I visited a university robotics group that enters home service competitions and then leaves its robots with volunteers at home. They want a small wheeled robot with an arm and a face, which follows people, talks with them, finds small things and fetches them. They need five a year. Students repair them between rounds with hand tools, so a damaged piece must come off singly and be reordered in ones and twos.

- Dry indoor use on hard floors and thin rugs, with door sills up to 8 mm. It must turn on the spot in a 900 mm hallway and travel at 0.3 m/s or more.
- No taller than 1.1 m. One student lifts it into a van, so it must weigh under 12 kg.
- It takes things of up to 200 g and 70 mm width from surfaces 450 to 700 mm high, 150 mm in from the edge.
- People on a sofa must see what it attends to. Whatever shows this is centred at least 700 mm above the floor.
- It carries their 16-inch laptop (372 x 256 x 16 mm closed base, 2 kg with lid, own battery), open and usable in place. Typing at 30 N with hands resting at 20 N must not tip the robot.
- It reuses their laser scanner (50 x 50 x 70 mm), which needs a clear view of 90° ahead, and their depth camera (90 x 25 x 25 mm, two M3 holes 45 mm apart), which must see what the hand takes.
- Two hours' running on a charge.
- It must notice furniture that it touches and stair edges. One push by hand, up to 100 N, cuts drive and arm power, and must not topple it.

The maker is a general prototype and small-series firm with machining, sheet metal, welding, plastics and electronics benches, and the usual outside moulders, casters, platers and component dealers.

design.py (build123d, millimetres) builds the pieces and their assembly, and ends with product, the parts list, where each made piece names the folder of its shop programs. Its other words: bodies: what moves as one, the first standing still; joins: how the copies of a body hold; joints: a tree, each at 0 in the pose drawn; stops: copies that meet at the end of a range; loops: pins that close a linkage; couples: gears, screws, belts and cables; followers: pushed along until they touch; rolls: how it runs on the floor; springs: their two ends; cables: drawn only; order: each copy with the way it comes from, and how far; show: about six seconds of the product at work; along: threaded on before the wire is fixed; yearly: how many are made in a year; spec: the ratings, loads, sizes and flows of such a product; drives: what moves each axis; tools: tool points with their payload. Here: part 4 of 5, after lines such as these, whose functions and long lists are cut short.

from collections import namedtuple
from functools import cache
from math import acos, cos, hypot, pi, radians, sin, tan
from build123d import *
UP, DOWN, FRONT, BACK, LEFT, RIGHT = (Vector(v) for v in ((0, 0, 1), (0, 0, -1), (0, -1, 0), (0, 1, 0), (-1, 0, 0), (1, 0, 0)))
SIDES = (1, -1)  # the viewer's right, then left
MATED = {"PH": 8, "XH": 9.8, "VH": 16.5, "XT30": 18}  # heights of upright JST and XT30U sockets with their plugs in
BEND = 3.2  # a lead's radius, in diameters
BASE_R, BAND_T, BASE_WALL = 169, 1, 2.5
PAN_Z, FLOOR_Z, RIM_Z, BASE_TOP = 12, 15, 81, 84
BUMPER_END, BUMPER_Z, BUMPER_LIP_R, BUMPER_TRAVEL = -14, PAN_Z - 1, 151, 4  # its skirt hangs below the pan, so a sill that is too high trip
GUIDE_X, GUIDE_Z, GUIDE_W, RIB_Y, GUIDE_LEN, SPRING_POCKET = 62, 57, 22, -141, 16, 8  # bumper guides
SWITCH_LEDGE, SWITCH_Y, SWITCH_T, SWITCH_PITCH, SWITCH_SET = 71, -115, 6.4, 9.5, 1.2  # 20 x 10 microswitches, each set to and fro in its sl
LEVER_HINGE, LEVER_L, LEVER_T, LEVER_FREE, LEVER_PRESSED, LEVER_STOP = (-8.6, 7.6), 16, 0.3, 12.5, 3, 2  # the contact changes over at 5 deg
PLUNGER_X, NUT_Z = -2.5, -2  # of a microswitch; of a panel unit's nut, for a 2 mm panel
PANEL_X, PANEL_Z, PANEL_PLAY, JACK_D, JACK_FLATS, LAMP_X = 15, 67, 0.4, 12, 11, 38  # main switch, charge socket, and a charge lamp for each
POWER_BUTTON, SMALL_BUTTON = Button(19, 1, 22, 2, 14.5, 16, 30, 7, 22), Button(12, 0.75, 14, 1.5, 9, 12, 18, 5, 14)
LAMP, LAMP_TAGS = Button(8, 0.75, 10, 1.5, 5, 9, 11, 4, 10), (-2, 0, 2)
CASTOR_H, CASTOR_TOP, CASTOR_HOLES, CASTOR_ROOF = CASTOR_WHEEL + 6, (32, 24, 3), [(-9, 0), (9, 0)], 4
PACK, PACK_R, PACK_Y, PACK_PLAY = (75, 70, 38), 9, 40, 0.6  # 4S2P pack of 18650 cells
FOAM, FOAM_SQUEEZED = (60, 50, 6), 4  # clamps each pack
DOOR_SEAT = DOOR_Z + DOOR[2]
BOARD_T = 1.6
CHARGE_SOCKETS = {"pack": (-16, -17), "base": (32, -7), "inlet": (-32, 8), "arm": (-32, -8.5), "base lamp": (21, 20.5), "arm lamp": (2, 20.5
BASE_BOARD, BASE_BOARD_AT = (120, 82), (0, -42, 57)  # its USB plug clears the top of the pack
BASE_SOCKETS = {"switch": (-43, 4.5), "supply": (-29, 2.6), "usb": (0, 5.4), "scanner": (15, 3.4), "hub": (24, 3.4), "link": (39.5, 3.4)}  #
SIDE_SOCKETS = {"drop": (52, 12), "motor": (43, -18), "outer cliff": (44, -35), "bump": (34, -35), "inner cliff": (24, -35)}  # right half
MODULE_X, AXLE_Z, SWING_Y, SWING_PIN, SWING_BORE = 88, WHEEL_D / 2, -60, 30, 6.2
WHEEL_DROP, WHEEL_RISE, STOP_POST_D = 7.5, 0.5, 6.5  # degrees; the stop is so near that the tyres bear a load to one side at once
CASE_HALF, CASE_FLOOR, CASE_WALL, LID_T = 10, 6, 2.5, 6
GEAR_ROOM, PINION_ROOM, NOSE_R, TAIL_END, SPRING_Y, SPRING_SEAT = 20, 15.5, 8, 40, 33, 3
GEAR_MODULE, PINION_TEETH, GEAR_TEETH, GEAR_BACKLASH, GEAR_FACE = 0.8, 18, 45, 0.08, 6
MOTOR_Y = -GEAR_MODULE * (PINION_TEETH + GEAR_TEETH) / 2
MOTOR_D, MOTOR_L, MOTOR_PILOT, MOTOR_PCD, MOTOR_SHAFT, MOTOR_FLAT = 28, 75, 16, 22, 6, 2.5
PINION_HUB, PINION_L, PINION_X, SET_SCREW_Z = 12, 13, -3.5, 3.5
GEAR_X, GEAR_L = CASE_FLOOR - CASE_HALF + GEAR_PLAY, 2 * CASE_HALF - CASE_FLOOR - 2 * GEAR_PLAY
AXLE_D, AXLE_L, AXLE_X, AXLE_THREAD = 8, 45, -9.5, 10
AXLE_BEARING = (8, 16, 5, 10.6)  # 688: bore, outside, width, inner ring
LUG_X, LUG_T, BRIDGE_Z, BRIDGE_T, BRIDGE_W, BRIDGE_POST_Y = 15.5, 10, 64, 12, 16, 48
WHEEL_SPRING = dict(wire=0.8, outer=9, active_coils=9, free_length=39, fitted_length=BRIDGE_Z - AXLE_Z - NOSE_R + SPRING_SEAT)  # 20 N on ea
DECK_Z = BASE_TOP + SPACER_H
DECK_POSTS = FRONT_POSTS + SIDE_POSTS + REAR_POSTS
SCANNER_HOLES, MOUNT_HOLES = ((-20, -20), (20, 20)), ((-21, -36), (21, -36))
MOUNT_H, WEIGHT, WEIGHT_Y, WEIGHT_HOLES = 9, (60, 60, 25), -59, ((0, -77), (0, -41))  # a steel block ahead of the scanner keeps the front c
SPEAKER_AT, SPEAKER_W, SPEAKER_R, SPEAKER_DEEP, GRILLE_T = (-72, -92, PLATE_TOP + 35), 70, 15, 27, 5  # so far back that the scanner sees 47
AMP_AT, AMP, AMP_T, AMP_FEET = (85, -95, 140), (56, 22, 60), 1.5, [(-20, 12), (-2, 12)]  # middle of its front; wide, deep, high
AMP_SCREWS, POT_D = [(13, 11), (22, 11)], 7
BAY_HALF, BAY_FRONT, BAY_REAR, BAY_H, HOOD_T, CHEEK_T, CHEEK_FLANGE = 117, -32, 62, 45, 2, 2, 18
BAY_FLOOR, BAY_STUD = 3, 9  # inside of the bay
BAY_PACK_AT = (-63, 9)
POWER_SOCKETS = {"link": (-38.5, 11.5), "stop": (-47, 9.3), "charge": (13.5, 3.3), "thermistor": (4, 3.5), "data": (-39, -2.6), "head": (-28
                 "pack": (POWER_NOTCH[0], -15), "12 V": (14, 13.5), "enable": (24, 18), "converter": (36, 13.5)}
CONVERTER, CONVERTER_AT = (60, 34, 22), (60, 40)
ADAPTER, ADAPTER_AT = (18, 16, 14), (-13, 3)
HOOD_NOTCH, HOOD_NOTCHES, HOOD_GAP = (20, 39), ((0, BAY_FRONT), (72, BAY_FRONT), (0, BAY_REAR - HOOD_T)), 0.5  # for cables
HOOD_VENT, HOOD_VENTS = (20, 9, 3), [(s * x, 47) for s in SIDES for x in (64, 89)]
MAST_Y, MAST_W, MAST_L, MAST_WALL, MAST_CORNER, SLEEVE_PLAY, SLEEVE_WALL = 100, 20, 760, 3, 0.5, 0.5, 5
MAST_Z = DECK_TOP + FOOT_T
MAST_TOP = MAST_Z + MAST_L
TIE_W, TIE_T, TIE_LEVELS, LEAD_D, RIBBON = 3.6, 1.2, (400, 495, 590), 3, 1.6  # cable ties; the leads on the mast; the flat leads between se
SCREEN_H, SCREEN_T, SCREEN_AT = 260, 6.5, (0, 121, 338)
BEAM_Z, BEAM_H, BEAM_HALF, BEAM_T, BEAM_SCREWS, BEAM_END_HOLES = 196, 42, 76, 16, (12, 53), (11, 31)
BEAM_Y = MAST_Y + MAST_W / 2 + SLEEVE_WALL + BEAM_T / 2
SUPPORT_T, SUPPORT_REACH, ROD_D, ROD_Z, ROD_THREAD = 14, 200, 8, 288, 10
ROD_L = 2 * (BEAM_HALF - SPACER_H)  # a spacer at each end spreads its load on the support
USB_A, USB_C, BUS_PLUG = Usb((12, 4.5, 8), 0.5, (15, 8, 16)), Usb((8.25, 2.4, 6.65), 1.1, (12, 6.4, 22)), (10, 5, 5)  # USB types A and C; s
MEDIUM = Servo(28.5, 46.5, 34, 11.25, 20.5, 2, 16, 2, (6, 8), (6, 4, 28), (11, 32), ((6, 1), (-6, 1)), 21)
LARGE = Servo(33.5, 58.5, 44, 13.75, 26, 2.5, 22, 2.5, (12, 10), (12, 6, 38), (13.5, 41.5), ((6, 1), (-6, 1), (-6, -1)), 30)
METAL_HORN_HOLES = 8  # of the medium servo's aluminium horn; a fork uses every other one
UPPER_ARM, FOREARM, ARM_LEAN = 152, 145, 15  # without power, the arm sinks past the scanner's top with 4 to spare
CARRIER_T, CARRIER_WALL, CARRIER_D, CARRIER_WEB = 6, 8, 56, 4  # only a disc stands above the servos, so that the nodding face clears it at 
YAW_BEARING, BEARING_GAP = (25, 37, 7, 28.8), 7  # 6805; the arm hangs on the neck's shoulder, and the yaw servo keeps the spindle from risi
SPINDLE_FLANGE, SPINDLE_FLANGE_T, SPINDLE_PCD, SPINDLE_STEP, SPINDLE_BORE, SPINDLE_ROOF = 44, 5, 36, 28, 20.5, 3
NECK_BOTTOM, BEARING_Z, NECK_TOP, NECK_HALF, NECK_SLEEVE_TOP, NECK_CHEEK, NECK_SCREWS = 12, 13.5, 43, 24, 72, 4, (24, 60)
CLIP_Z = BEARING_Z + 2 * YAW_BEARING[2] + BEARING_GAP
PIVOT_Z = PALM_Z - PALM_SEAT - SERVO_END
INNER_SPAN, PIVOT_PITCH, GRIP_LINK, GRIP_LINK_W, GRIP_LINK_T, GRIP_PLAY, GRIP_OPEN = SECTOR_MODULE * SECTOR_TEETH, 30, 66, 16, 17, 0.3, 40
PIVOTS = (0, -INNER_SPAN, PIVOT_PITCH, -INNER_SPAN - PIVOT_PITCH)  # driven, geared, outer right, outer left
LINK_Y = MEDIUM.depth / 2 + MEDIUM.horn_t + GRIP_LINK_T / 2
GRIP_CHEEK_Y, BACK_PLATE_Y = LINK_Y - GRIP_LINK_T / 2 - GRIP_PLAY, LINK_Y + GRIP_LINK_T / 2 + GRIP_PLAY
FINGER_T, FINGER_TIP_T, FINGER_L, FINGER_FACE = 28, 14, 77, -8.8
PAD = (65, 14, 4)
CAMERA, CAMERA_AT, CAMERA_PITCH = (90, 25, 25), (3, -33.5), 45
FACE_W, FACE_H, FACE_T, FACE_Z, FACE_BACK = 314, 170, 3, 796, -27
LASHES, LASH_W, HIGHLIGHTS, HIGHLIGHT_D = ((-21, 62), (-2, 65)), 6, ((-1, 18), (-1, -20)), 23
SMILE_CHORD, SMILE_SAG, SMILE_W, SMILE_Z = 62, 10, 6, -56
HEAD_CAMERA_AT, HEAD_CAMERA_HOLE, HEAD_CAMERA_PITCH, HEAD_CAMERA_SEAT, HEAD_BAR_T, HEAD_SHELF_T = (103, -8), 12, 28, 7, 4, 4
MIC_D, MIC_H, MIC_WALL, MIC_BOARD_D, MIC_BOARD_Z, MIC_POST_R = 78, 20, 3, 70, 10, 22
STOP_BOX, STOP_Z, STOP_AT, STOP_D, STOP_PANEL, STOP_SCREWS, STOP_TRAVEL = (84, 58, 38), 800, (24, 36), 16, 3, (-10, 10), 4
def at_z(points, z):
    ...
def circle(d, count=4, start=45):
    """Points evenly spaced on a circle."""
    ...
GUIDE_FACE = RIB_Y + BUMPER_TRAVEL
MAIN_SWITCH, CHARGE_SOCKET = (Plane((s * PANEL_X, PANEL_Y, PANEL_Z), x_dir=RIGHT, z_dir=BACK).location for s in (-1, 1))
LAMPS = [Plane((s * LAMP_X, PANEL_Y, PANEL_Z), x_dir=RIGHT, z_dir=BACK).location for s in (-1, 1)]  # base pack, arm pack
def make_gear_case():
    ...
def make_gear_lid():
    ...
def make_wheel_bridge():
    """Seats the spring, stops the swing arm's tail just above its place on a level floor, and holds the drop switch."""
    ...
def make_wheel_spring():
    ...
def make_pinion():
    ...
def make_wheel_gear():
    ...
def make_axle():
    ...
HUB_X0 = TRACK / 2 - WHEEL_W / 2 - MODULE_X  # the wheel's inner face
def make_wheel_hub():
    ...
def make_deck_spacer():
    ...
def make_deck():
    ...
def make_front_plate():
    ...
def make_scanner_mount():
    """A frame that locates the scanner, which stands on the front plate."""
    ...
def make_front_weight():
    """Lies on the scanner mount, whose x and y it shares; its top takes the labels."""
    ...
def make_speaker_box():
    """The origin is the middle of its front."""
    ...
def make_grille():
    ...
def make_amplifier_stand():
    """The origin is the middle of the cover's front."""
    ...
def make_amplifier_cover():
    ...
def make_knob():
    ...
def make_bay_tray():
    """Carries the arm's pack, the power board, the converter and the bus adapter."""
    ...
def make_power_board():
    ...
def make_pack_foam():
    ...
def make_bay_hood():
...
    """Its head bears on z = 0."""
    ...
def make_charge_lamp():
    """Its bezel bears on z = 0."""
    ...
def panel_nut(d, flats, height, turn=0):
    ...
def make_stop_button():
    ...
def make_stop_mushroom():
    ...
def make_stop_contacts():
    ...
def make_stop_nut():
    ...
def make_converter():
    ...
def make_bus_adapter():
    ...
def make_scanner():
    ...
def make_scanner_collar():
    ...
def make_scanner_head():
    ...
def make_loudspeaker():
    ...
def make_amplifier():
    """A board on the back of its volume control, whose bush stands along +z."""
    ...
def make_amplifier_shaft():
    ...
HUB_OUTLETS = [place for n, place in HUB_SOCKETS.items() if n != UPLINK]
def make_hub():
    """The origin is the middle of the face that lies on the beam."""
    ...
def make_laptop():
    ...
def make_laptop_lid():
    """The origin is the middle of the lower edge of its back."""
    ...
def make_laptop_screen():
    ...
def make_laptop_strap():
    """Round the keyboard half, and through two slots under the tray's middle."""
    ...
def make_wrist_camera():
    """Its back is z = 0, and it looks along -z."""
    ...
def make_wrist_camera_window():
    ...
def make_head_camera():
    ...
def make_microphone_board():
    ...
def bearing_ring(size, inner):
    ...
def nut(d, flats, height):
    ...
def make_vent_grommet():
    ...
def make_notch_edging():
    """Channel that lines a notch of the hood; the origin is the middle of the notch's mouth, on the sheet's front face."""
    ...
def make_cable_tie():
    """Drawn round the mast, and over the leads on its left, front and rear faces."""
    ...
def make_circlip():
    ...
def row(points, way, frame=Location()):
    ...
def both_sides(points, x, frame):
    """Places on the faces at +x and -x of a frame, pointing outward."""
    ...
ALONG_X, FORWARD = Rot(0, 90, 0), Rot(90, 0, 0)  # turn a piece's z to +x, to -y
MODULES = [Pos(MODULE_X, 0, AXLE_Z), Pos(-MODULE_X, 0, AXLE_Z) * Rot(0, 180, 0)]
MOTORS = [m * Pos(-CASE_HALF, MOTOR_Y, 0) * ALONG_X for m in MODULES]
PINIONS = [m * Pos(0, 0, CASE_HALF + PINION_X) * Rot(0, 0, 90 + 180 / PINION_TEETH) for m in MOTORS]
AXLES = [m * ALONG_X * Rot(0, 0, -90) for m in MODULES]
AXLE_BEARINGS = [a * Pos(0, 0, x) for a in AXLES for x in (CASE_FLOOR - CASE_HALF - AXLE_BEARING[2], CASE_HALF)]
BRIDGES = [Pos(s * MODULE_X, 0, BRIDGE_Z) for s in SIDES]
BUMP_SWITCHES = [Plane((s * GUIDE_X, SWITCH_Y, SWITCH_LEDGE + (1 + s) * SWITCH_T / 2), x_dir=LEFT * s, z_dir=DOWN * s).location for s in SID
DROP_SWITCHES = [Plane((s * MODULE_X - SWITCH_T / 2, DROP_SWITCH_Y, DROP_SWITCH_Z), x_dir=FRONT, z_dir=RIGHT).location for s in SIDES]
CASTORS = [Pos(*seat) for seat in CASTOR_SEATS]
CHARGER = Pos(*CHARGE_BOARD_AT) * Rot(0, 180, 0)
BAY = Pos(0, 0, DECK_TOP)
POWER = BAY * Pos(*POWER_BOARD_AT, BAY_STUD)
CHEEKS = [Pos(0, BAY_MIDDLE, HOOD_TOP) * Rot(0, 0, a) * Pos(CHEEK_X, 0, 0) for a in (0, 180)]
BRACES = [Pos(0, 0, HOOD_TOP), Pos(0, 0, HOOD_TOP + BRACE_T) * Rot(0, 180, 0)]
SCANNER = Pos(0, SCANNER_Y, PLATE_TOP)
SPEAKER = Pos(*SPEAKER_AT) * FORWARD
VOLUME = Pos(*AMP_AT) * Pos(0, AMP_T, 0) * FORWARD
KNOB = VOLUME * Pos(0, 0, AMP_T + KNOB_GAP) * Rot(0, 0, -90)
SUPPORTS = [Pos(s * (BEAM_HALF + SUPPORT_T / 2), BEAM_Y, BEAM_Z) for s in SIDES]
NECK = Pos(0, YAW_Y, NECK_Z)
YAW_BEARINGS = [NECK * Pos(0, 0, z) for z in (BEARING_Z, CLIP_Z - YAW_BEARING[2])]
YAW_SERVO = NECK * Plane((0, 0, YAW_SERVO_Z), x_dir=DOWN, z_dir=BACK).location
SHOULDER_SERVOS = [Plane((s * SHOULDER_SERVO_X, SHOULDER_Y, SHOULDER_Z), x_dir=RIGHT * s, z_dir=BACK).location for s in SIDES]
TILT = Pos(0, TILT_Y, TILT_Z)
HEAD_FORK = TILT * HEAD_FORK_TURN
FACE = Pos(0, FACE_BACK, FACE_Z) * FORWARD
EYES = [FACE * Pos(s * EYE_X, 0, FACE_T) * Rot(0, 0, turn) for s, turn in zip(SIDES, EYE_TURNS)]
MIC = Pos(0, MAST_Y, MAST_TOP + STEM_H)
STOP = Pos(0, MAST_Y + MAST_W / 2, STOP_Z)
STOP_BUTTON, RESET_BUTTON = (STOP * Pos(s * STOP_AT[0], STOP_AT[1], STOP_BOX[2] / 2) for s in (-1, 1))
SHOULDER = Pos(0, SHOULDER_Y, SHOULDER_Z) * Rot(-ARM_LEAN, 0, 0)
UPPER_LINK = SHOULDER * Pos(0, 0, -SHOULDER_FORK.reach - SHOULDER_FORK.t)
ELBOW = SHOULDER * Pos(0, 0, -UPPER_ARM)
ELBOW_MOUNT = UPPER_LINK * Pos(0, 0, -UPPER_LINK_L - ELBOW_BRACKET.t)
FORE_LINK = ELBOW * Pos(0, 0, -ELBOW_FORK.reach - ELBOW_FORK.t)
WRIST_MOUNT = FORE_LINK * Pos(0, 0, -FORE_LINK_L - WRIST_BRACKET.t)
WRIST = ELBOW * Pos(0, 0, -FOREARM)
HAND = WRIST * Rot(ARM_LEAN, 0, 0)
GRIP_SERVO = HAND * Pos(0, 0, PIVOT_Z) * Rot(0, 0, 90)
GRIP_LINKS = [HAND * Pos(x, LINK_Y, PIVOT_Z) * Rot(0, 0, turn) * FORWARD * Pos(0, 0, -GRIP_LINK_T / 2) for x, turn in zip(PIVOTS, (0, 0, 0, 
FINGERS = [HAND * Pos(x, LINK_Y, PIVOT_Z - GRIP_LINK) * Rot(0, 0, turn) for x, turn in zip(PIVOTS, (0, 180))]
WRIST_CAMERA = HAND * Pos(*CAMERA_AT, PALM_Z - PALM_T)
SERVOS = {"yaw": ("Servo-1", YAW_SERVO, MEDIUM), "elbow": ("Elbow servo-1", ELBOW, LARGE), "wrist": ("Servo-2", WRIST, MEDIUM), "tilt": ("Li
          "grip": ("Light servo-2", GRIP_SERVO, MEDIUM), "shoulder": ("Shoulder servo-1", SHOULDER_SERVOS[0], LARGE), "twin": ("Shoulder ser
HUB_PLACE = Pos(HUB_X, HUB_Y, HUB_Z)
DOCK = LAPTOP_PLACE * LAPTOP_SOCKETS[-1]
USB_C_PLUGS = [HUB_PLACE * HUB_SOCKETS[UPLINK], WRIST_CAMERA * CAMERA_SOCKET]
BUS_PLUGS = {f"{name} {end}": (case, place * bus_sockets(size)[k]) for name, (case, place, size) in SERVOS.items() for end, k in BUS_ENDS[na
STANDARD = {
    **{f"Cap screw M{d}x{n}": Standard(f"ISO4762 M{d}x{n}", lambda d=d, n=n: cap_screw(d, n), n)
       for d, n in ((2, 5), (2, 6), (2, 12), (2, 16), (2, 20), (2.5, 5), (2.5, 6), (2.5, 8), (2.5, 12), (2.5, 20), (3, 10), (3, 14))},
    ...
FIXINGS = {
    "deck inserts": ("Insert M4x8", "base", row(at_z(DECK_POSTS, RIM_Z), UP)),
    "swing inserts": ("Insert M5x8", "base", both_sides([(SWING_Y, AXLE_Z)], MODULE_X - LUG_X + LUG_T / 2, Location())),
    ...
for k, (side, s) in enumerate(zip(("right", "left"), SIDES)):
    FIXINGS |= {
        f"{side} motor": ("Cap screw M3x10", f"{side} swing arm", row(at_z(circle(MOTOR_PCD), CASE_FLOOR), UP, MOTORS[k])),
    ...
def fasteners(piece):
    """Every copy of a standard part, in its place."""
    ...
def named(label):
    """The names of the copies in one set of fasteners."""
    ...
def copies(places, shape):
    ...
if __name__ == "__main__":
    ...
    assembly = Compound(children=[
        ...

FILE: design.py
        MAIN_SWITCH * Pos(0, 0, -BASE_WALL - NUT_Z) * panel_nut(POWER_BUTTON.d, POWER_BUTTON.flats, 3),  # Main switch nut-1
        CHARGE_SOCKET * Pos(0, 0, -BASE_WALL - NUT_Z) * panel_nut(JACK_D, 14, 4.3, 30),  # Charge socket nut-1
        *copies(LAMPS, make_charge_lamp()),  # Charge lamp
        *copies([place * Pos(0, 0, -BASE_WALL - NUT_Z) for place in LAMPS], panel_nut(LAMP.d, LAMP.flats, 3)),  # Charge lamp nut
        *copies(MODULES, make_gear_case()),  # Gear case
        *copies([m * Pos(CASE_HALF, 0, 0) for m in MODULES], make_gear_lid()),  # Gear lid
        *copies(MOTORS, make_wheel_motor()),  # Wheel motor
        *copies([p * Pos(0, 0, -CASE_HALF - PINION_X) for p in PINIONS], make_wheel_motor_shaft()),  # Wheel motor shaft
        *copies(PINIONS, make_pinion()),  # Pinion
        *copies([a * Pos(0, 0, GEAR_X) for a in AXLES], make_wheel_gear()),  # Wheel gear
        *copies([a * Pos(0, 0, AXLE_X) for a in AXLES], make_axle()),  # Axle
        *copies(AXLE_BEARINGS, bearing_ring(AXLE_BEARING, True)),  # Axle bearing inner
        *copies(AXLE_BEARINGS, bearing_ring(AXLE_BEARING, False)),  # Axle bearing outer
        *copies([a * Pos(0, 0, HUB_X0) for a in AXLES], make_wheel_hub()),  # Wheel hub
        *copies([a * Pos(0, 0, HUB_X0) for a in AXLES], make_tyre()),  # Tyre
        *copies(BRIDGES, make_wheel_bridge()),  # Wheel bridge
        *copies([b * Pos(0, SPRING_Y, -WHEEL_SPRING["fitted_length"]) for b in BRIDGES], make_wheel_spring()),  # Wheel spring
        *copies(row(at_z(DECK_POSTS, BASE_TOP), UP) + both_sides([(BEAM_Y, ROD_Z)], ROD_L / 2, Location()), make_deck_spacer()),  # Deck spacer
        Pos(0, 0, DECK_Z) * make_deck(),  # Deck-1
        BAY * make_front_plate(),  # Front plate-1
        SCANNER * make_scanner_mount(),  # Scanner mount-1
        SCANNER * Pos(0, 0, MOUNT_H) * make_front_weight(),  # Front weight-1
        SCANNER * make_scanner(),  # Scanner-1
        SCANNER * make_scanner_collar(),  # Scanner collar-1
        SCANNER * make_scanner_head(),  # Scanner head-1
        Pos(*SPEAKER_AT) * make_speaker_box(),  # Speaker box-1
        SPEAKER * make_loudspeaker(),  # Loudspeaker-1
        SPEAKER * make_grille(),  # Grille-1
        Pos(*AMP_AT) * make_amplifier_stand(),  # Amplifier stand-1
        Pos(*AMP_AT) * make_amplifier_cover(),  # Amplifier cover-1
        VOLUME * make_amplifier(),  # Amplifier-1
        VOLUME * Rot(0, 0, -90) * make_amplifier_shaft(),  # Amplifier shaft-1
        VOLUME * Pos(0, 0, AMP_T) * nut(POT_D, 10, 2),  # Amplifier nut-1
        KNOB * make_knob(),  # Knob-1
        BAY * make_bay_tray(),  # Bay tray-1
        POWER * make_power_board(),  # Power board-1
        BAY * Pos(*CONVERTER_AT, BAY_STUD) * make_converter(),  # Converter-1
        BAY * Pos(*ADAPTER_AT, BAY_STUD) * Rot(0, 0, 90) * make_bus_adapter(),  # Bus adapter-1
        *copies([Pos(0, PACK_Y, DOOR_SEAT), BAY * Pos(*BAY_PACK_AT, BAY_H - FOAM[2])], make_pack_foam()),  # Pack foam
        BAY * Pos(0, 0, BAY_H) * make_bay_hood(),  # Bay hood-1
        BAY * Pos(*HOOD_VENTS[2], BAY_H) * make_vent_grommet(),  # Vent grommet-1
        *copies([BAY * Pos(x, y, HOOD_GAP) for x, y in HOOD_NOTCHES], make_notch_edging()),  # Notch edging
        *copies(CHEEKS, make_bay_cheek()),  # Bay cheek
        *copies(BRACES, make_mast_brace()),  # Mast brace
        BAY * Pos(0, MAST_Y, 0) * make_mast_foot(),  # Mast foot-1
        Pos(0, MAST_Y, MAST_Z) * make_mast(),  # Mast-1
        *copies([Pos(0, MAST_Y, z) for z in TIE_LEVELS], make_cable_tie()),  # Cable tie
        Pos(0, MAST_Y, BEAM_Z) * make_tray_beam(),  # Tray beam-1
        *copies(SUPPORTS, make_tray_support()),  # Tray support
        Pos(-ROD_L / 2, BEAM_Y, ROD_Z) * ALONG_X * make_tie_rod(),  # Tie rod-1
        LAPTOP_PLACE * make_tray(),  # Tray-1
        HUB_PLACE * make_hub(),  # USB hub-1
        *copies([HUB_PLACE * place for place in HUB_OUTLETS], usb_plug(USB_A)),  # USB plug
        *copies(USB_C_PLUGS, usb_plug(USB_C)),  # USB C plug
        DOCK * make_angled_usb_plug(),  # Angled USB plug-1
        LAPTOP_PLACE * make_laptop(),  # Laptop-1
        Pos(*SCREEN_AT) * make_laptop_lid(),  # Laptop lid-1
        Pos(*SCREEN_AT) * make_laptop_screen(),  # Laptop screen-1
        LAPTOP_PLACE * make_laptop_strap(),  # Laptop strap-1
        NECK * make_neck(),  # Neck-1
        *copies(YAW_BEARINGS, bearing_ring(YAW_BEARING, True)),  # Yaw bearing inner
        *copies(YAW_BEARINGS, bearing_ring(YAW_BEARING, False)),  # Yaw bearing outer
        NECK * Pos(0, 0, BEARING_Z + YAW_BEARING[2]) * make_bearing_spacer(),  # Bearing spacer-1
        NECK * Pos(0, 0, CARRIER_T) * make_spindle(),  # Spindle-1
        NECK * Pos(0, 0, CLIP_Z) * make_circlip(),  # Circlip-1
        NECK * make_shoulder_carrier(),  # Shoulder carrier-1
        *copies([YAW_SERVO, WRIST], make_servo()),  # Servo
        *copies([YAW_SERVO, HAND], make_servo_output()),  # Servo output
        *copies([TILT, GRIP_SERVO], make_servo()),  # Light servo
        *copies([HEAD_FORK, GRIP_SERVO], make_light_servo_output()),  # Light servo output
        *copies(SHOULDER_SERVOS, make_large_servo()),  # Shoulder servo
        *copies([SHOULDER * Rot(0, 0, a) * Pos(SHOULDER_SERVO_X, 0, 0) for a in (0, 180)], make_shoulder_servo_output()),  # Shoulder servo output
        *copies([place for _, place in BUS_PLUGS.values()], make_bus_plug()),  # Bus plug
        *copies([HEAD_FORK, HAND], make_fork()),  # Fork
        TILT * make_head_bracket(),  # Head bracket-1
        FACE * make_face_plate(),  # Face-1
        EYES[0] * make_camera_eye(),  # Camera eye-1
        EYES[1] * make_eye(),  # Eye-1
        *copies([eye * Pos(x, y) for eye in EYES for x, y in HIGHLIGHTS], make_highlight()),  # Highlight
        FACE * Pos(0, SMILE_Z, FACE_T) * make_smile(),  # Smile-1
        FACE * Pos(*HEAD_CAMERA_AT, -HEAD_CAMERA_SEAT) * make_head_camera(),  # Head camera-1
        Pos(0, MAST_Y, MAST_TOP) * make_microphone_stem(),  # Microphone stem-1
        MIC * make_microphone_cup(),  # Microphone cup-1
        MIC * Pos(0, 0, MIC_BOARD_Z) * make_microphone_board(),  # Microphone array-1
        MIC * make_microphone_lid(),  # Microphone lid-1
        STOP * make_stop_box(),  # Stop box-1
        STOP_BUTTON * make_stop_button(),  # Stop button-1
        STOP_BUTTON * make_stop_mushroom(),  # Stop mushroom-1
        STOP_BUTTON * Pos(0, 0, -STOP_PANEL - NUT_Z) * make_stop_nut(),  # Stop button nut-1
        STOP_BUTTON * make_stop_contacts(),  # Stop contacts-1
        RESET_BUTTON * push_button(SMALL_BUTTON),  # Reset button-1
        RESET_BUTTON * Pos(0, 0, -STOP_PANEL - NUT_Z) * panel_nut(SMALL_BUTTON.d, SMALL_BUTTON.flats, 3),  # Reset button nut-1
        SHOULDER * make_shoulder_fork(),  # Shoulder fork-1
        UPPER_LINK * make_upper_link(),  # Upper link-1
        ELBOW_MOUNT * make_elbow_bracket(),  # Elbow bracket-1
        ELBOW * make_large_servo(),  # Elbow servo-1
        ELBOW * make_elbow_servo_output(),  # Elbow servo output-1
        ELBOW * make_elbow_guard(),  # Elbow guard-1
        ELBOW * make_elbow_fork(),  # Elbow fork-1
        FORE_LINK * make_forearm_link(),  # Forearm link-1
        WRIST_MOUNT * make_wrist_bracket(),  # Wrist bracket-1
        HAND * make_gripper_frame(),  # Gripper frame-1
        HAND * Pos(0, GRIP_CHEEK_Y, 0) * make_left_cheek(),  # Left cheek-1
        HAND * Pos(0, GRIP_CHEEK_Y, 0) * make_right_cheek(),  # Right cheek-1
        GRIP_LINKS[0] * make_drive_link(),  # Drive link-1
        GRIP_LINKS[1] * make_geared_link(),  # Geared link-1
        *copies(GRIP_LINKS[2:], make_outer_link()),  # Outer link
        *copies(FINGERS, make_finger()),  # Finger
        *copies([f * Pos(FINGER_FACE, 0, 2 - FINGER_L + PAD[0] / 2) * Rot(0, -90, 0) for f in FINGERS], make_finger_pad()),  # Finger pad
        WRIST_CAMERA * make_wrist_camera(),  # Wrist camera-1
        WRIST_CAMERA * make_wrist_camera_window(),  # Wrist camera window-1
        *fasteners("Button screw M3x6"),  # Button screw M3x6
        *fasteners("Button screw M3x8"),  # Button screw M3x8
        *fasteners("Button screw M4x10"),  # Button screw M4x10
        *fasteners("Button screw M4x20"),  # Button screw M4x20
        *fasteners("Button screw M4x25"),  # Button screw M4x25
        *fasteners("Button screw M4x8"),  # Button screw M4x8
        *fasteners("Cap screw M2.5x12"),  # Cap screw M2.5x12
        *fasteners("Cap screw M2.5x20"),  # Cap screw M2.5x20
        *fasteners("Cap screw M2.5x5"),  # Cap screw M2.5x5
        *fasteners("Cap screw M2.5x6"),  # Cap screw M2.5x6
        *fasteners("Cap screw M2.5x8"),  # Cap screw M2.5x8
        *fasteners("Cap screw M2x12"),  # Cap screw M2x12
        *fasteners("Cap screw M2x16"),  # Cap screw M2x16
        *fasteners("Cap screw M2x20"),  # Cap screw M2x20
        *fasteners("Cap screw M2x5"),  # Cap screw M2x5
        *fasteners("Cap screw M2x6"),  # Cap screw M2x6
        *fasteners("Cap screw M3x10"),  # Cap screw M3x10
        *fasteners("Cap screw M3x14"),  # Cap screw M3x14
        *fasteners("Clinch nut M3"),  # Clinch nut M3
        *fasteners("Insert M2.5x4"),  # Insert M2.5x4
        *fasteners("Insert M2.5x6"),  # Insert M2.5x6
        *fasteners("Insert M4x8"),  # Insert M4x8
        *fasteners("Insert M5x8"),  # Insert M5x8
        *fasteners("Knurled pin"),  # Knurled pin
        *fasteners("Nut M2"),  # Nut M2
        *fasteners("Pin 3x10"),  # Pin 3x10
        *fasteners("Pin 3x12"),  # Pin 3x12
        *fasteners("Pin 3x16"),  # Pin 3x16
        *fasteners("Set screw M3x10"),  # Set screw M3x10
        *fasteners("Set screw M3x4"),  # Set screw M3x4
        *fasteners("Short knurled pin"),  # Short knurled pin
        *fasteners("Shoulder screw 6x20"),  # Shoulder screw 6x20
        *fasteners("Shoulder screw 6x30"),  # Shoulder screw 6x30
        *fasteners("Tapping screw 2.2x9.5"),  # Tapping screw 2.2x9.5
        *fasteners("Tapping screw 2.9x13"),  # Tapping screw 2.9x13
        *fasteners("Tapping screw 2.9x16"),  # Tapping screw 2.9x16
        *fasteners("Tapping screw 2.9x19"),  # Tapping screw 2.9x19
        *fasteners("Tapping screw 2.9x9.5"),  # Tapping screw 2.9x9.5
    ])


# ======== The product ========
YELLOW, BLACK, WHITE = "#f9d90a plastic", "#1b1b1d plastic", "#f4f4f2 plastic"
BLACK_METAL, SILVER = "#1c1c1e paint", "aluminium"
SHEET, BAR = "aluminium 5052-H32", "aluminium 6061-T6"
MADE = {  # material and finish: the pieces
    ("PA12", BLACK): ("Pan",),  # sintered from dark powder
    ("PETG", BLACK): ("Bumper", "Gear case", "Gear lid", "Wheel bridge", "Wheel hub", "Scanner mount", "Speaker box", "Amplifier stand", "Bay tray", "Mast foot", "Tray beam",
                      "Tray support", "Neck", "Shoulder carrier", "Head bracket", "Microphone stem", "Microphone cup", "Microphone lid"),
    ("PETG", YELLOW): ("Grille", "Stop box", "Upper link", "Elbow guard", "Forearm link", "Gripper frame", "Left cheek", "Right cheek", "Drive link", "Geared link", "Outer link", "Finger"),
    ("ABS", BLACK): ("Base cover", "Battery door", "Deck"),
    ("ABS", YELLOW): ("Upper front band", "Lower front band", "Upper rear band", "Lower rear band"),
    ("acrylic", YELLOW): ("Face",),
    ("acrylic", BLACK): ("Eye", "Camera eye", "Smile"),
    ("acrylic", WHITE): ("Highlight",),
    (SHEET, SILVER): ("Amplifier cover", "Bay cheek", "Shoulder fork"),
    ("mild steel S235", "zinc steel"): ("Front plate", "Front weight"),
    (SHEET, BLACK_METAL): ("Bay hood", "Tray", "Fork", "Elbow fork", "Elbow bracket", "Wrist bracket"),
    (SHEET, "#56565a paint"): ("Mast brace",),
    (BAR, SILVER): ("Deck spacer", "Knob", "Tie rod", "Spindle", "Bearing spacer"),
    ("aluminium 6063-T6", SILVER): ("Mast",),
    ("brass C360", "brass"): ("Pinion",),
    ("acetal (POM)", WHITE): ("Wheel gear",),
    ("stainless steel 303", "stainless steel"): ("Axle",),
    ("stainless steel 304", "stainless steel"): ("Wheel spring", "Bumper spring"),
    ("rubber", "black rubber"): ("Finger pad",),
    ("foam", "black foam"): ("Pack foam",),
    ("FR4", "green plastic"): ("Base board", "Charge board", "Power board"),
}


def unit(bought, **parts):
    """The parts of one bought unit, each (material, finish, grams) or (material, finish, grams, threads)."""
    return {name.replace("_", " "): {"bought": bought, **dict(zip(("material", "finish", "grams", "threads"), part))} for name, part in parts.items()}


def button_parts(name, b, grams, nut_grams):
    return {name: ("stainless steel 304", "stainless steel", grams, thread(True, b.d, b.pitch, -b.thread_l, 0)), f"{name}_nut": ("brass", "nickel", nut_grams, thread(False, b.d, b.pitch, NUT_Z, NUT_Z - 3))}


PIECES = {name: {"folder": name.lower().replace(" ", "_"), "material": material, "finish": finish} for (material, finish), names in MADE.items() for name in names}
PIECES |= {name: {"bought": part.bought} for name, part in STANDARD.items()}
for name, grams in (("Shoulder screw 6x20", 8), ("Shoulder screw 6x30", 10)):
    PIECES[name] |= {"material": "alloy steel 12.9", "finish": "blackened steel", "grams": grams, "threads": thread(True, 5, 0.8, -2.4, -9.5)}
for name, grams in (("Knurled pin", 2.8), ("Short knurled pin", 2)):
    PIECES[name] |= {"material": "stainless steel 303", "finish": "stainless steel", "grams": grams}
GLASS, LAPTOP_GREY = "#08090c plastic", "#2a2829 plastic"
# A bought unit's material is that of its outside
PIECES |= {
    **{f"{name} bearing {ring}": {"bought": f"BEARING {number}"} for name, number in (("Axle", 688), ("Yaw", 6805)) for ring in ("inner", "outer")},
    **unit("smart servo 28.5 x 46.5 x 34, 12 V 2.3 A, 353:1 metal gears, 4.1 N m, 46 rpm, 4096-step encoder, with idler",
           Servo=("aluminium", BLACK_METAL, 74, servo_case_threads(MEDIUM)), Servo_output=("aluminium", BLACK_METAL, 10, servo_output_threads(MEDIUM, SIDES, METAL_HORN_HOLES))),
    **unit("smart servo 28.5 x 46.5 x 34, 12 V 1.4 A, 258:1 metal gears, 1.5 N m, 59 rpm, 4096-step encoder, with idler",
           Light_servo=("pa6", BLACK, 52, servo_case_threads(MEDIUM)), Light_servo_output=("pa6", BLACK, 6, servo_output_threads(MEDIUM, SIDES))),
    **unit("smart servo 33.5 x 58.5 x 44, 12 V 4.4 A, 273:1 metal gears, 10.6 N m, 30 rpm, 4096-step encoder",
           Shoulder_servo=("aluminium", BLACK_METAL, 152, servo_case_threads(LARGE)), Shoulder_servo_output=("aluminium", BLACK_METAL, 13, servo_output_threads(LARGE, (1,)))),
    **unit("smart servo 33.5 x 58.5 x 44, 12 V 4.4 A, 273:1 metal gears, 10.6 N m, 30 rpm, 4096-step encoder, with idler",
           Elbow_servo=("aluminium", BLACK_METAL, 152, servo_case_threads(LARGE)), Elbow_servo_output=("aluminium", BLACK_METAL, 19, servo_output_threads(LARGE, SIDES))),
    **unit("planetary gear motor 28 mm, 12 V, 220 rpm, 0.2 N m, 27:1, Hall encoder",
           Wheel_motor=("steel", "zinc steel", 165, tapped(at_z(circle(MOTOR_PCD), 0), 3, 5, DOWN)), Wheel_motor_shaft=("steel C45", "steel", 5.3)),
    **unit("treaded rubber tyre 72 x 20", Tyre=("rubber", "black rubber", 34)),
    **unit("omni wheel castor 60 x 26, two rows of rollers, in a steel fork, 20 kg", Castor_fork=("steel", "zinc steel", 52, tapped(at_z(CASTOR_HOLES, 0), 4, CASTOR_TOP[2], DOWN)),
           Castor_wheel=("pa6", BLACK, 46)),
    **unit("subminiature microswitch with lever, 20 x 10, 5 A, solder", Microswitch=("pbt", BLACK, 1.3), Microswitch_lever=("stainless steel 301", "stainless steel", 0.15),
           Microswitch_terminals=("brass", "nickel", 0.28)),
    **unit("infrared reflective cliff sensor, 5 V", Cliff_sensor=("ABS", BLACK, 3)),
    **unit("lithium-ion battery pack 4S2P, 14.4 V 5.2 Ah 15 A, with protection board and thermistor", Battery_pack=("PVC", "#2451a6 plastic", 390)),
    **unit("panel push button 19 mm, latching, flush, 5 A", **button_parts("Main_switch", POWER_BUTTON, 25, 4.2)),
    **unit("panel push button 12 mm, momentary, flush, 2 A", **button_parts("Reset_button", SMALL_BUTTON, 5.8, 1.1)),
    **unit("panel LED lamp 8 mm, red and green, common anode, 2 V 20 mA", **button_parts("Charge_lamp", LAMP, 3, 0.9)),
    **unit("DC barrel socket, panel 5.5 x 2.5, M12, 24 V 5 A", Charge_socket=("pa6", BLACK, 2, thread(True, JACK_D, 1, -14, 0)), Charge_contacts=("brass", "nickel", 0.6),
           Charge_socket_nut=("brass", "nickel", 2, thread(False, JACK_D, 1, NUT_Z, NUT_Z - 4.3))),
    **unit("emergency stop button 16 mm, 30 mm head, twist release, 2 NC", Stop_button=("pa6", BLACK, 5, thread(True, STOP_D, 1, -9.5, 0)), Stop_mushroom=("pa6", "red plastic", 6),
           Stop_button_nut=("pa6", "grey plastic", 1.5, thread(False, STOP_D, 1, NUT_Z, NUT_Z - 4)), Stop_contacts=("pa6", "grey plastic", 5)),
    **unit("laser scanner 50 x 50 x 70, 270 degrees, 10 m, 10 to 30 V 3.6 W", Scanner=("PC", BLACK, 80, tapped(at_z(SCANNER_HOLES, 0), 3, 6, UP)),
           Scanner_collar=("PC", "#e8741a plastic", 15), Scanner_head=("PC", "#0e0e10 plastic", 35)),
    **unit("full-range loudspeaker 57 x 57 x 20, 4 ohm, 3 W", Loudspeaker=("steel", BLACK_METAL, 55)),
    **unit("USB audio amplifier module, 5 V 3 W, with volume potentiometer", Amplifier=("FR4", "green plastic", 12, thread(True, POT_D, 0.75, 0, 6)), Amplifier_shaft=("aluminium", SILVER, 1.3)),
    **unit("panel nut M7 x 0.75", Amplifier_nut=("brass", "nickel", 0.7, thread(False, POT_D, 0.75, 0, 2))),
    **unit("buck-boost converter module, 9 to 36 V in, 12 V 15 A out, with enable input", Converter=("aluminium", SILVER, 95)),
    **unit("USB to TTL servo bus adapter, 5 V", Bus_adapter=("ABS", BLACK, 9)),
    **unit("powered USB 3 hub, 7 type A ports, type C uplink, 7 to 24 V 15 W", USB_hub=("ABS", BLACK, 110)),
    **unit("USB A plug, moulded on its lead, 2 A", USB_plug=("PVC", BLACK, 4)),
    **unit("angled USB A plug, moulded on its lead, 2 A", Angled_USB_plug=("PVC", BLACK, 4)),
    **unit("USB C plug, moulded on its lead, 3 A", USB_C_plug=("PVC", BLACK, 2.5)),
    **unit("keyed 3-pole servo bus plug, crimped on its lead, 6 A", Bus_plug=("pa6", WHITE, 0.4)),
    **unit("laptop 16 inch, with its own battery", Laptop=("PC-ABS", LAPTOP_GREY, 1400), Laptop_lid=("PC-ABS", LAPTOP_GREY, 400), Laptop_screen=("glass", GLASS, 200)),
    **unit("hook-and-loop strap 20 mm", Laptop_strap=("fabric", "black fabric", 9)),
    **unit("stereo depth camera 90 x 25 x 25, USB 3, 5 V 3.5 W", Wrist_camera=("aluminium", SILVER, 68, tapped([(s * CAMERA_PITCH / 2, 0, 0) for s in SIDES], 3, 4, DOWN)),
           Wrist_camera_window=("PC", GLASS, 4)),
    **unit("colour camera module with a 7 mm snout lens, USB, 5 V 1 W", Head_camera=("ABS", BLACK, 10)),
    **unit("USB microphone array board 70 mm, 4 microphones, 5 V 1 W", Microphone_array=("FR4", BLACK, 18)),
    **unit("oval rubber grommet 20 x 9", Vent_grommet=("rubber", "black rubber", 0.4)),
    **unit("rubber edging channel for 2 mm sheet, 100 long", Notch_edging=("rubber", "black rubber", 0.6)),
    **unit("cable tie 3.6 x 140, nylon, 180 N", Cable_tie=("pa6", BLACK, 0.5)),
    **unit("shaft circlip DIN 471 25 x 1.2", Circlip=("spring steel", "blackened steel", 1.9)),
}
for name in ("Circlip", "Laptop strap", "Cable tie"):
    PIECES[name]["flexible"] = True
PIECES["Spindle"]["threads"] = tapped(at_z(circle(SPINDLE_PCD, start=0), 0), 3, SPINDLE_FLANGE_T, UP)
PIECES["Mast"]["threads"] = tapped(MAST_HOLES, 4, MAST_WALL, FRONT)


def xyz(v):
    return [round(c, 3) + 0 for c in v]


def spot(frame, x=0, y=0, z=0):
    """A point of a frame, in the product's coordinates."""
    return xyz((frame * Pos(x, y, z)).position)


def aim(frame, way):
    """A direction of a frame, in the product's coordinates."""
    return [round(c, 5) + 0 for c in (frame * Pos(way)).position - frame.position]


def numbered(piece, *numbers):
    return [f"{piece}-{n}" for n in numbers]


BODIES = {
    "base": [],
    "bumper": ["Bumper-1", "Upper front band-1", *numbered("Lower front band", 1, 2)],
    "knob": ["Knob-1", "Amplifier shaft-1"],
    "stop button": ["Stop mushroom-1"],
    "head": ["Light servo-1", "Head bracket-1", "Face-1", "Smile-1", "Head camera-1", "Camera eye-1", "Eye-1", *numbered("Highlight", 1, 2, 3, 4)],
    "shoulder": ["Servo output-1", "Spindle-1", "Circlip-1", "Shoulder carrier-1", *numbered("Yaw bearing inner", 1, 2), *numbered("Shoulder servo", 1, 2)],
    "upper arm": [*numbered("Shoulder servo output", 1, 2), "Shoulder fork-1", "Upper link-1", "Elbow bracket-1", "Elbow servo-1", "Elbow guard-1"],
    "forearm": ["Elbow servo output-1", "Elbow fork-1", "Forearm link-1", "Wrist bracket-1", "Servo-2"],
    "hand": ["Servo output-2", "Fork-2", "Gripper frame-1", "Left cheek-1", "Right cheek-1", "Light servo-2", "Wrist camera-1", "Wrist camera window-1", "USB C plug-2"],
    "drive link": ["Light servo output-2", "Drive link-1"],
    "geared link": ["Geared link-1"],
}
JOINS = [
    *[[band, "Bumper-1", "glue"] for band in BODIES["bumper"][1:]],
    *[[band, "Pan-1", "glue"] for band in numbered("Upper rear band", 1, 2) + numbered("Lower rear band", 1, 2, 3, 4)],
    *[[piece, "Face-1", "glue"] for piece in ["Head bracket-1", "Smile-1", "Camera eye-1", "Eye-1", *numbered("Highlight", 1, 2, 3, 4)]],
    # The inserts are set in with heat, and the clinch nuts clinched
    *[[copy, host, "press"] for label, host in (("deck inserts", "Pan-1"), ("swing inserts", "Pan-1"), ("bumper inserts", "Bumper-1"), ("beam inserts", "Tray beam-1"), ("neck inserts", "Neck-1"),
                                                ("upper link inserts", "Upper link-1"), ("forearm inserts", "Forearm link-1"), ("hood nuts", "Bay hood-1"),
                                                ("pivot pins", "Gripper frame-1"), ("drive pivot", "Gripper frame-1"), ("spindle dowels", "Spindle-1")) for copy in named(label)],
    *[[f"Yaw bearing {ring}-{n}", host, "press"] for ring, host in (("inner", "Spindle-1"), ("outer", "Neck-1")) for n in (1, 2)],
    ["Circlip-1", "Spindle-1", "snap"],
    ["Pack foam-1", "Battery door-1", "glue"],
    ["Pack foam-2", "Bay hood-1", "glue"],
    *[[edging, "Bay hood-1", "glue"] for edging in numbered("Notch edging", 1, 2, 3)],
    *[[tie, "Mast-1", "tie"] for tie in numbered("Cable tie", 1, 2, 3)],
    ["Vent grommet-1", "Bay hood-1", "snap"],
    ["Laptop-1", "Tray-1", "rests"],
    ["Laptop screen-1", "Laptop lid-1", "glue"],  # as sold
    ["Laptop strap-1", "Laptop-1", "tie"],  # it closes by hook and loop
    ["Laptop strap-1", "Tray-1", "tie"],
]


def hinge(name, on, moves, at, axis, limits=None, **more):
    return {"name": name, "type": "hinge", "on": on, "moves": moves, "at": at, "axis": xyz(axis), **({"range": limits} if limits else {}), **more}


def pivot(k, drop=0):
    return spot(HAND, PIVOTS[k], LINK_Y, PIVOT_Z - drop)


# The ranges are each axis's own; the controller keeps the hand off mast, laptop and deck, and the arm off the face. It speeds the base up at 0.8 m/s2 at most, turns it at no more than 0.6 of full speed, brakes within 10 ms of a cliff sensor's signal, and stops it when a servo of arm or head reports a push.
JOINTS = [
    hinge("yaw", "base", "shoulder", spot(NECK, z=CLIP_Z), UP, [-90, 90]),
    hinge("shoulder", "shoulder", "upper arm", spot(SHOULDER), LEFT, [-ARM_LEAN, 120 - ARM_LEAN]),
    hinge("elbow", "upper arm", "forearm", spot(ELBOW), LEFT, [-110, 110]),
    hinge("wrist", "forearm", "hand", spot(WRIST), LEFT, [ARM_LEAN - 100, ARM_LEAN + 100]),
    hinge("grip", "hand", "drive link", pivot(0), FRONT, [0, GRIP_OPEN]),
    hinge("geared link", "hand", "geared link", pivot(1), FRONT),
    hinge("head tilt", "base", "head", spot(TILT), RIGHT, [-30, 60]),
    hinge("volume", "base", "knob", spot(VOLUME), FRONT, [-150, 150], holds_by=["Amplifier shaft-1", "Amplifier-1"]),
    {"name": "bumper", "type": "slide", "on": "base", "moves": "bumper", "at": [0, RIB_Y, GUIDE_Z], "axis": xyz(BACK), "range": [0, BUMPER_TRAVEL]},
    {"name": "stop", "type": "slide", "on": "base", "moves": "stop button", "at": spot(STOP_BUTTON), "axis": xyz(DOWN), "range": [0, STOP_TRAVEL], "holds_by": ["Stop mushroom-1", "Stop button-1"]},
]

STOPS = [
    {"joint": "bumper", "at": 0, "between": [named("bumper guides")[0], "Pan-1"]},
    {"joint": "bumper", "at": BUMPER_TRAVEL, "between": ["Bumper-1", "Pan-1"]},
    {"joint": "stop", "at": STOP_TRAVEL, "between": ["Stop mushroom-1", "Stop button-1"]},
]
COUPLES = [{"follows": "geared link", "drive": "grip", "ratio": -1, "between": ["Geared link-1", "Drive link-1"]}]
LOOPS, SPRINGS, FOLLOWERS = [], [], []


def drive(joint, servo, rated, peak, speed):
    return {"joint": joint, "by": servo, "rated": rated, "peak": peak, "speed": speed, "brake": False}


def servo(axis):
    case = SERVOS[axis][0]
    return [case, case.replace("-", " output-")]


# Rated torques are a fifth of stall, which these servos bear without end; peaks are those of the current limits set in them.
RATED = {"light": 0.3, "medium": 0.82, "large": 2.1}
DRIVES = [
    drive("yaw", servo("yaw"), RATED["medium"], 4.1, 180),
    drive("head tilt", servo("tilt"), RATED["light"], 1.5, 270),
    drive("shoulder", servo("shoulder"), 2 * RATED["large"], 10, 180),
    drive("elbow", servo("elbow"), RATED["large"], 4.5, 180),
    drive("wrist", servo("wrist"), RATED["medium"], 3, 270),
    drive("grip", servo("grip"), RATED["light"], 1.5, 40),
]

for n, name in enumerate(("front castor", "right castor", "left castor"), 1):
    BODIES[f"{name} wheel"] = [f"Castor wheel-{n}"]
    JOINTS.append(hinge(f"{name} wheel", "base", f"{name} wheel", spot(CASTORS[n - 1], *CASTOR_AXLE), RIGHT))
for n, (side, s) in enumerate(zip(("right", "left"), SIDES), 1):
    x, arm, rings = s * MODULE_X, f"{side} swing arm", (2 * n - 1, 2 * n)
    BODIES |= {
        arm: [f"Gear case-{n}", f"Gear lid-{n}", f"Wheel motor-{n}", *numbered("Axle bearing outer", *rings)],
        f"{side} pinion": [f"Wheel motor shaft-{n}", f"Pinion-{n}"],
        f"{side} wheel": [f"Axle-{n}", f"Wheel gear-{n}", f"Wheel hub-{n}", f"Tyre-{n}", *numbered("Axle bearing inner", *rings)],
        f"{side} outer link": [f"Outer link-{n}"],
        f"{side} finger": [f"Finger-{n}", f"Finger pad-{n}"],
    }
    JOINS += [
        [f"Tyre-{n}", f"Wheel hub-{n}", "glue"],
        [f"Finger pad-{n}", f"Finger-{n}", "glue"],
        *[[pin, f"Finger-{n}", "press"] for pin in named(f"{side} finger pins")],
        *[[pin, f"Axle-{n}", "press"] for pin in named(f"{side} gear pin") + named(f"{side} drive pin") + numbered("Axle bearing inner", *rings)],
        *[[pin, f"Gear case-{n}", "press"] for pin in named(f"{side} dowels")],
        *[[ring, host, "press"] for ring, host in zip(numbered("Axle bearing outer", *rings), (f"Gear case-{n}", f"Gear lid-{n}"))],
    ]
    JOINTS += [
        hinge(f"{side} wheel drop", "base", arm, [x, SWING_Y, AXLE_Z], LEFT, [-WHEEL_RISE, WHEEL_DROP], lifted=True, holds_by="load"),
        hinge(f"{side} wheel", arm, f"{side} wheel", [x, 0, AXLE_Z], RIGHT),
        hinge(f"{side} motor", arm, f"{side} pinion", [x - s * CASE_HALF, MOTOR_Y, AXLE_Z], RIGHT),
        hinge(f"{side} outer link", "hand", f"{side} outer link", pivot(n + 1), FRONT),
        hinge(f"{side} finger", ("drive link", "geared link")[n - 1], f"{side} finger", pivot(n - 1, GRIP_LINK), FRONT),
    ]
    for job, k, place, drawn, cam in (("bump", n, BUMP_SWITCHES[n - 1], LEVER_PRESSED, "Bumper-1"), ("drop", n + 2, DROP_SWITCHES[n - 1], LEVER_FREE, f"Gear case-{n}")):
        lever = f"{side} {job} lever"
        BODIES[lever] = [f"Microswitch lever-{k}"]
        JOINTS.append(hinge(lever, "base", lever, spot(place, *LEVER_HINGE, SWITCH_T / 2), aim(place, UP), [LEVER_STOP - drawn, LEVER_FREE - drawn]))
        FOLLOWERS.append({"joint": lever, "between": [f"Microswitch lever-{k}", cam], "toward": 1})
    LOOPS.append({"between": [f"{side} finger", f"{side} outer link"], "at": pivot(n + 1, GRIP_LINK), "axis": xyz(FRONT)})
    STOPS += [{"joint": f"{side} wheel drop", "at": -WHEEL_RISE, "between": [f"Gear case-{n}", f"Wheel bridge-{n}"]},
              {"joint": f"{side} wheel drop", "at": WHEEL_DROP, "between": [f"Gear case-{n}", "Pan-1"]}]
    COUPLES.append({"follows": f"{side} motor", "drive": f"{side} wheel", "ratio": -GEAR_TEETH / PINION_TEETH, "between": [f"Pinion-{n}", f"Wheel gear-{n}"]})
    DRIVES.append(drive(f"{side} wheel", [f"Wheel motor-{n}", f"Wheel motor shaft-{n}"], 0.48, 0.85, 528))
    SPRINGS += [{"copy": f"Wheel spring-{n}", "from": ["base", [x, SPRING_Y, BRIDGE_Z]], "to": [arm, [x, SPRING_Y, BRIDGE_Z - WHEEL_SPRING["fitted_length"]]]},
                {"copy": f"Bumper spring-{n}", "from": ["base", [s * GUIDE_X, GUIDE_FACE + SPRING_POCKET, GUIDE_Z]], "to": ["bumper", [s * GUIDE_X, RIB_Y, GUIDE_Z]]}]
# Plugs are pushed into their sockets by hand, and come out again
PLUG_NAMES = {end: f"Bus plug-{n}" for n, end in enumerate(BUS_PLUGS, 1)}
for end, (host, _) in BUS_PLUGS.items():
    JOINS.append([PLUG_NAMES[end], host, "press"])
    for members in BODIES.values():
        members += [PLUG_NAMES[end]] * (host in members)
JOINS += [[plug, "USB hub-1", "press"] for plug in [*numbered("USB plug", *range(1, len(HUB_OUTLETS) + 1)), "USB C plug-1"]]
JOINS += [["USB C plug-2", "Wrist camera-1", "press"], ["Angled USB plug-1", "Laptop-1", "press"]]
for label, (_, body, _) in FIXINGS.items():
    BODIES[body] += named(label) if body != "base" else []


# ---- Order of assembly
def put(*names, way=UP, travel=30, **more):
    return [{"put": list(names), "from": [round(c, 5) + 0 for c in way], "travel": travel, **more}]


def first(*names):
    return [{"put": list(names)}]


def fix(*labels, room=2):
    """Steps that drive sets of fasteners in along their axes; those that point one way go in together."""
    steps = []
    for label in labels:
        piece, _, places = FIXINGS[label]
        ways = {}
        for name, place in zip(named(label), places):
            ways.setdefault(tuple(aim(place, UP)), []).append(name)
        steps += [step for way, names in ways.items() for step in put(*names, way=way, travel=STANDARD[piece].length + room)]
    return steps


def group(name, steps, way=UP, travel=30):
    return [{"group": name, "steps": steps}, *put(f"@{name}", way=way, travel=travel)]


def plug_in(*ends):
    return [step for end in ends for step in put(PLUG_NAMES[end], way=aim(BUS_PLUGS[end][1], UP), travel=8)]


def bearing(name, n):
    return f"{name} bearing inner-{n}", f"{name} bearing outer-{n}"


def microswitch(n):
    return f"Microswitch-{n}", f"Microswitch lever-{n}", f"Microswitch terminals-{n}"


def wheel_module(n, side, out):
    motor = first(f"Wheel motor-{n}", f"Wheel motor shaft-{n}") + put(f"Pinion-{n}", way=out) + fix(f"{side} pinion")
    axle = first(f"Axle-{n}") + put(f"Wheel gear-{n}", way=-out) + fix(f"{side} gear pin")
    lid = first(f"Gear lid-{n}") + put(*bearing("Axle", 2 * n), way=-out)
    wheel = first(f"Wheel hub-{n}") + put(f"Tyre-{n}", way=out)
    module = (first(f"Gear case-{n}") + put(*bearing("Axle", 2 * n - 1), way=out) + group(f"{side} motor", motor, -out) + fix(f"{side} motor") + group(f"{side} axle", axle, out)
              + fix(f"{side} dowels") + group(f"{side} lid", lid, out) + fix(f"{side} gear lid", f"{side} drive pin") + group(f"{side} wheel", wheel, out) + fix(f"{side} wheel"))
    return group(f"{side} wheel module", module, UP, 90)


def wheel_bridge(n, side):
    steps = first(f"Wheel bridge-{n}") + put(*microswitch(n + 2), way=LEFT) + fix(f"{side} drop switch", f"{side} drop switch nuts")
    return put(f"Wheel spring-{n}", travel=45) + group(f"{side} bridge", steps, UP, 45)


def finger(n, side):
    return group(f"{side} finger", first(f"Finger-{n}") + put(f"Finger pad-{n}", way=LEFT * SIDES[n - 1]), DOWN) + fix(f"{side} finger pins")


def band_way(s):
    return Vector(s, 0.6, 0).normalized()


ARM_DOWN, ARM_UP, OFF_TRAY = aim(SHOULDER, DOWN), aim(SHOULDER, UP), aim(LAPTOP_PLACE, UP)
BASE_STEPS = (
    first("Pan-1") + fix("deck inserts", "swing inserts")
    + [step for n in (1, 2, 3) for step in put(f"Castor fork-{n}", f"Castor wheel-{n}", way=DOWN, travel=CASTOR_H)] + fix("castors")
    + put(*numbered("Cliff sensor", 1, 2, 3, 4), travel=75) + fix("cliff sensors")
    + put("Main switch-1", way=BACK, travel=40) + put("Charge socket-1", "Charge contacts-1", way=BACK) + put("Main switch nut-1", "Charge socket nut-1", way=FRONT, travel=36)
    + put(*numbered("Charge lamp", 1, 2), way=BACK) + put(*numbered("Charge lamp nut", 1, 2), way=FRONT, travel=15)
    + wheel_module(1, "right", RIGHT) + wheel_module(2, "left", LEFT) + fix("swing pins")
    + [{"put": named("bump switch nuts"), "path": [xyz(BACK * 12), xyz(UP * 20)]}] + put(*numbered("Bumper spring", 1, 2), way=FRONT)
    + group("bumper", first("Bumper-1") + fix("bumper inserts") + put(*BODIES["bumper"][1:4], way=FRONT), FRONT, 160)
    + [{"put": [screw], "path": [xyz(BACK * 32), xyz(LEFT * s * 24), xyz(UP * 35)]} for screw, s in zip(named("bumper guides"), SIDES)]
    + put(*microswitch(1)) + put(*microswitch(2)) + fix("bump switches")
    + wheel_bridge(1, "right") + wheel_bridge(2, "left") + fix("bridges")
    + put("Base board-1", travel=35) + fix("base board") + put("Charge board-1", way=DOWN, travel=50) + fix("charge board")
    + put("Battery pack-1", way=DOWN, travel=50) + group("door", first("Battery door-1") + put("Pack foam-1"), DOWN) + fix("door") + put("Base cover-1") + fix("cover")
    + put("Upper rear band-1", *numbered("Lower rear band", 1, 2), way=band_way(1)) + put("Upper rear band-2", *numbered("Lower rear band", 3, 4), way=band_way(-1))
)
SPEAKER_STEPS = first("Speaker box-1") + put("Loudspeaker-1", way=FRONT) + put("Grille-1", way=FRONT) + fix("grille")
AMPLIFIER_STEPS = (first("Amplifier cover-1") + put("Amplifier-1", "Amplifier shaft-1", way=BACK, travel=40) + put("Amplifier nut-1", way=FRONT)
                   + put("Amplifier stand-1", way=BACK) + fix("amplifier cover"))
DECK_STEPS = (
    first("Deck-1") + put("Front plate-1") + put("Scanner mount-1") + fix("scanner mount") + put("Front weight-1") + fix("front weight") + put("Scanner-1", "Scanner collar-1", "Scanner head-1") + fix("scanner")
    + group("speaker", SPEAKER_STEPS) + group("amplifier", AMPLIFIER_STEPS) + fix("audio")
    + put("Bay tray-1", "Mast foot-1", travel=100) + fix("bay and foot")
    + put("Power board-1", "Converter-1", "Bus adapter-1", "Battery pack-2", travel=60) + fix("power board", "modules")
)
HOOD_STEPS = (  # after the leads from the base are plugged in
    group("hood", first("Bay hood-1") + fix("hood nuts") + put("Vent grommet-1") + put("Pack foam-2", *numbered("Notch edging", 1, 2, 3), way=DOWN, travel=50), UP, 100)
    + put(*numbered("Bay cheek", 1, 2), travel=50) + fix("hood") + put(*numbered("Mast brace", 1, 2), travel=60) + fix("braces", "brace feet")
)
BEAM_STEPS = first("Tray beam-1") + fix("beam inserts")
HUB_STEPS = put("USB hub-1", way=BACK) + fix("hub", room=16) + put(*numbered("USB plug", 1, 2, 3, 4), way=DOWN) + put(*numbered("USB plug", 5, 6, 7), "USB C plug-1")
TRAY_STEPS = (put("Tray support-1", way=RIGHT) + put("Deck spacer-7", way=LEFT) + put("Tie rod-1", way=LEFT) + put("Deck spacer-8", way=LEFT) + put("Tray support-2", way=LEFT)
              + fix("supports", "tie rod") + put("Tray-1", way=OFF_TRAY) + fix("tray"))
HEAD_STEPS = (first("Head bracket-1") + put("Head camera-1", way=BACK) + fix("head camera") + put(*servo("tilt"), way=DOWN) + fix("head bracket") + plug_in("tilt in"))
# No press force passes through the yaw bearings' balls: the spindle goes into the lower one while a tube backs its inner ring through the open bore,
# and the upper one is then pressed on by both rings at once, with the spindle's flange and the neck on a stepped anvil.
NECK_STEPS = (
    first("Neck-1") + fix("neck inserts") + put(*bearing("Yaw", 1), travel=65) + group("spindle", first("Spindle-1") + fix("spindle dowels"), DOWN, 35)
    + put("Bearing spacer-1", travel=60) + put(*bearing("Yaw", 2), travel=50) + put("Circlip-1", travel=40) + put(*servo("yaw"), travel=40) + fix("yaw horn", "yaw servo") + plug_in("yaw in", "yaw out")
    + put("Shoulder carrier-1", way=DOWN) + fix("carrier")
    + put("Shoulder servo-1", "Shoulder servo output-1", way=FRONT) + put("Shoulder servo-2", "Shoulder servo output-2", way=FRONT) + fix("shoulder servo ends")
    + plug_in("shoulder in", "shoulder out", "twin in") + put("Fork-1", way=aim(HEAD_FORK, UP)) + fix("head fork") + group("head", HEAD_STEPS, FRONT) + fix("tilt horn")
)
UPPER_ARM_STEPS = (first("Upper link-1") + fix("upper link inserts") + put("Shoulder fork-1", way=ARM_UP) + fix("shoulder fork") + put("Elbow bracket-1", way=ARM_DOWN) + fix("elbow bracket")
                   + put(*servo("elbow"), way=ARM_DOWN, travel=40) + fix("elbow servo") + put("Elbow guard-1", way=ARM_DOWN) + fix("elbow guard") + plug_in("elbow in", "elbow out"))
FOREARM_STEPS = (first("Forearm link-1") + fix("forearm inserts") + put("Elbow fork-1", way=ARM_UP) + fix("elbow fork") + put("Wrist bracket-1", way=ARM_DOWN) + fix("wrist bracket")
                 + put(*servo("wrist"), way=ARM_DOWN) + fix("wrist servo") + plug_in("wrist in", "wrist out"))
GRIPPER_STEPS = (
    first("Gripper frame-1") + fix("pivot pins", "drive pivot") + put("Geared link-1", *numbered("Outer link", 1, 2), way=FRONT, travel=75)
    + group("grip servo", first(*servo("grip")) + put("Drive link-1", way=BACK) + fix("grip horn"), FRONT, 80)
    + put("Left cheek-1", "Right cheek-1", way=FRONT, travel=65) + fix("cheeks") + put("Fork-2") + fix("palm") + plug_in("grip in")
    + group("wrist camera", first("Wrist camera-1", "Wrist camera window-1") + put("USB C plug-2", way=BACK), FRONT, 50) + fix("wrist camera") + finger(1, "right") + finger(2, "left")
)
STOP_STEPS = first("Stop box-1") + put("Stop button-1", "Stop mushroom-1") + put("Reset button-1") + put("Stop button nut-1", "Reset button nut-1", way=DOWN, travel=40) + put("Stop contacts-1", way=DOWN)
MICROPHONE_STEPS = first("Microphone stem-1") + put("Microphone cup-1") + fix("microphone cup") + put("Microphone array-1") + put("Microphone lid-1") + fix("microphone lid")
ORDER = (
    BASE_STEPS + put(*numbered("Deck spacer", *range(1, 7))) + group("deck", DECK_STEPS) + fix("deck", room=70) + fix("deck sides") + HOOD_STEPS + put("Knob-1", way=FRONT) + fix("knob")
    + put("Mast-1", travel=100) + fix("foot screws")
    + group("beam", BEAM_STEPS, UP, MAST_TOP - BEAM_Z + 20) + fix("beam screws", room=20) + HUB_STEPS + TRAY_STEPS
    + group("neck", NECK_STEPS, UP, 200) + fix("neck screws")
    + group("upper arm", UPPER_ARM_STEPS, ARM_DOWN, 40) + fix("shoulder horns") + group("forearm", FOREARM_STEPS, ARM_DOWN, 40) + fix("elbow horn")
    + group("gripper", GRIPPER_STEPS, FRONT, 90) + fix("wrist horn")
    + put("Face-1", way=FRONT) + put("Smile-1", "Camera eye-1", "Eye-1", way=FRONT) + put(*numbered("Highlight", 1, 2, 3, 4), way=FRONT)
    + group("stop box", STOP_STEPS, BACK) + fix("stop screws", room=STOP_BOX[1])
    + group("microphone", MICROPHONE_STEPS, UP, 40) + fix("stem screws")
    + [{"put": numbered("Cable tie", 1, 2, 3), "in_place": "tied"}]
    + put("Laptop-1", "Laptop lid-1", "Laptop screen-1", way=OFF_TRAY, travel=40) + [{"put": ["Laptop strap-1"], "in_place": "wound"}] + put("Angled USB plug-1", way=LEFT)
)

# The flat leads have a slack loop behind the face, behind the elbow and beside the wrist
# Each lead is one cable for all its cores, and runs straight until it is out of its plug. Only the servo plugs and the large USB plugs are drawn
def on(body, frame, *points):
    """Corners of a cable's way, given in a frame of a body."""
    return [(body, (frame * Pos(*p)).position) for p in points]


def via(*points):
    return on("base", Location(), *points)


def cable(d, way, finish="black rubber"):
    """The way's corners are rounded to a little over three diameters."""
    points = [p for _, p in way]
    legs = [(b - a).normalized() for a, b in zip(points, points[1:])]
    through = [(way[0][0], points[0], legs[0])]
    for (body, corner), before, after in zip(way[1:], legs, legs[1:]):
        radius, half = BEND * d, radians(before.get_angle(after)) / 2
        crown = [(body, corner + (after - before).normalized() * radius * (1 / cos(half) - 1), (before + after).normalized())] if half > pi / 8 else []
        through += [(body, corner - before * radius * tan(half), before), *crown, (body, corner + after * radius * tan(half), after)]
    through.append((way[-1][0], points[-1], legs[-1]))
    return {"d": d, "finish": finish, "through": [[body, xyz(p), xyz(heading)] for body, p, heading in through]}


def out_of_plug(board, at, plug, d):
    """From an upright socket through its plug, to the lowest corner at which a lead of diameter d can turn."""
    return on("base", board, (*at, BOARD_T + 1), (*at, BOARD_T + MATED[plug] + BEND * d))


def from_side_socket(name, s, plug="PH", d=2):
    x, y = SIDE_SOCKETS[name]
    return out_of_plug(Pos(*BASE_BOARD_AT), (s * x, y), plug, d)


def from_rear_socket(name, reach):
    """Back from a socket that lies at the base board's rear edge."""
    (x, high), edge = BASE_SOCKETS[name], BASE_BOARD[1] / 2
    return on("base", Pos(*BASE_BOARD_AT), (x, edge - 1, BOARD_T + high), (x, edge + reach, BOARD_T + high))


def from_power_board(name, plug, d):
    return out_of_plug(POWER, POWER_SOCKETS[name], plug, d)


def from_charge_board(name, plug, d):
    return out_of_plug(CHARGER, CHARGE_SOCKETS[name], plug, d)


def level(way, *points):
    """The way goes on at its last height."""
    return way + via(*at_z(points, way[-1][1].Z))
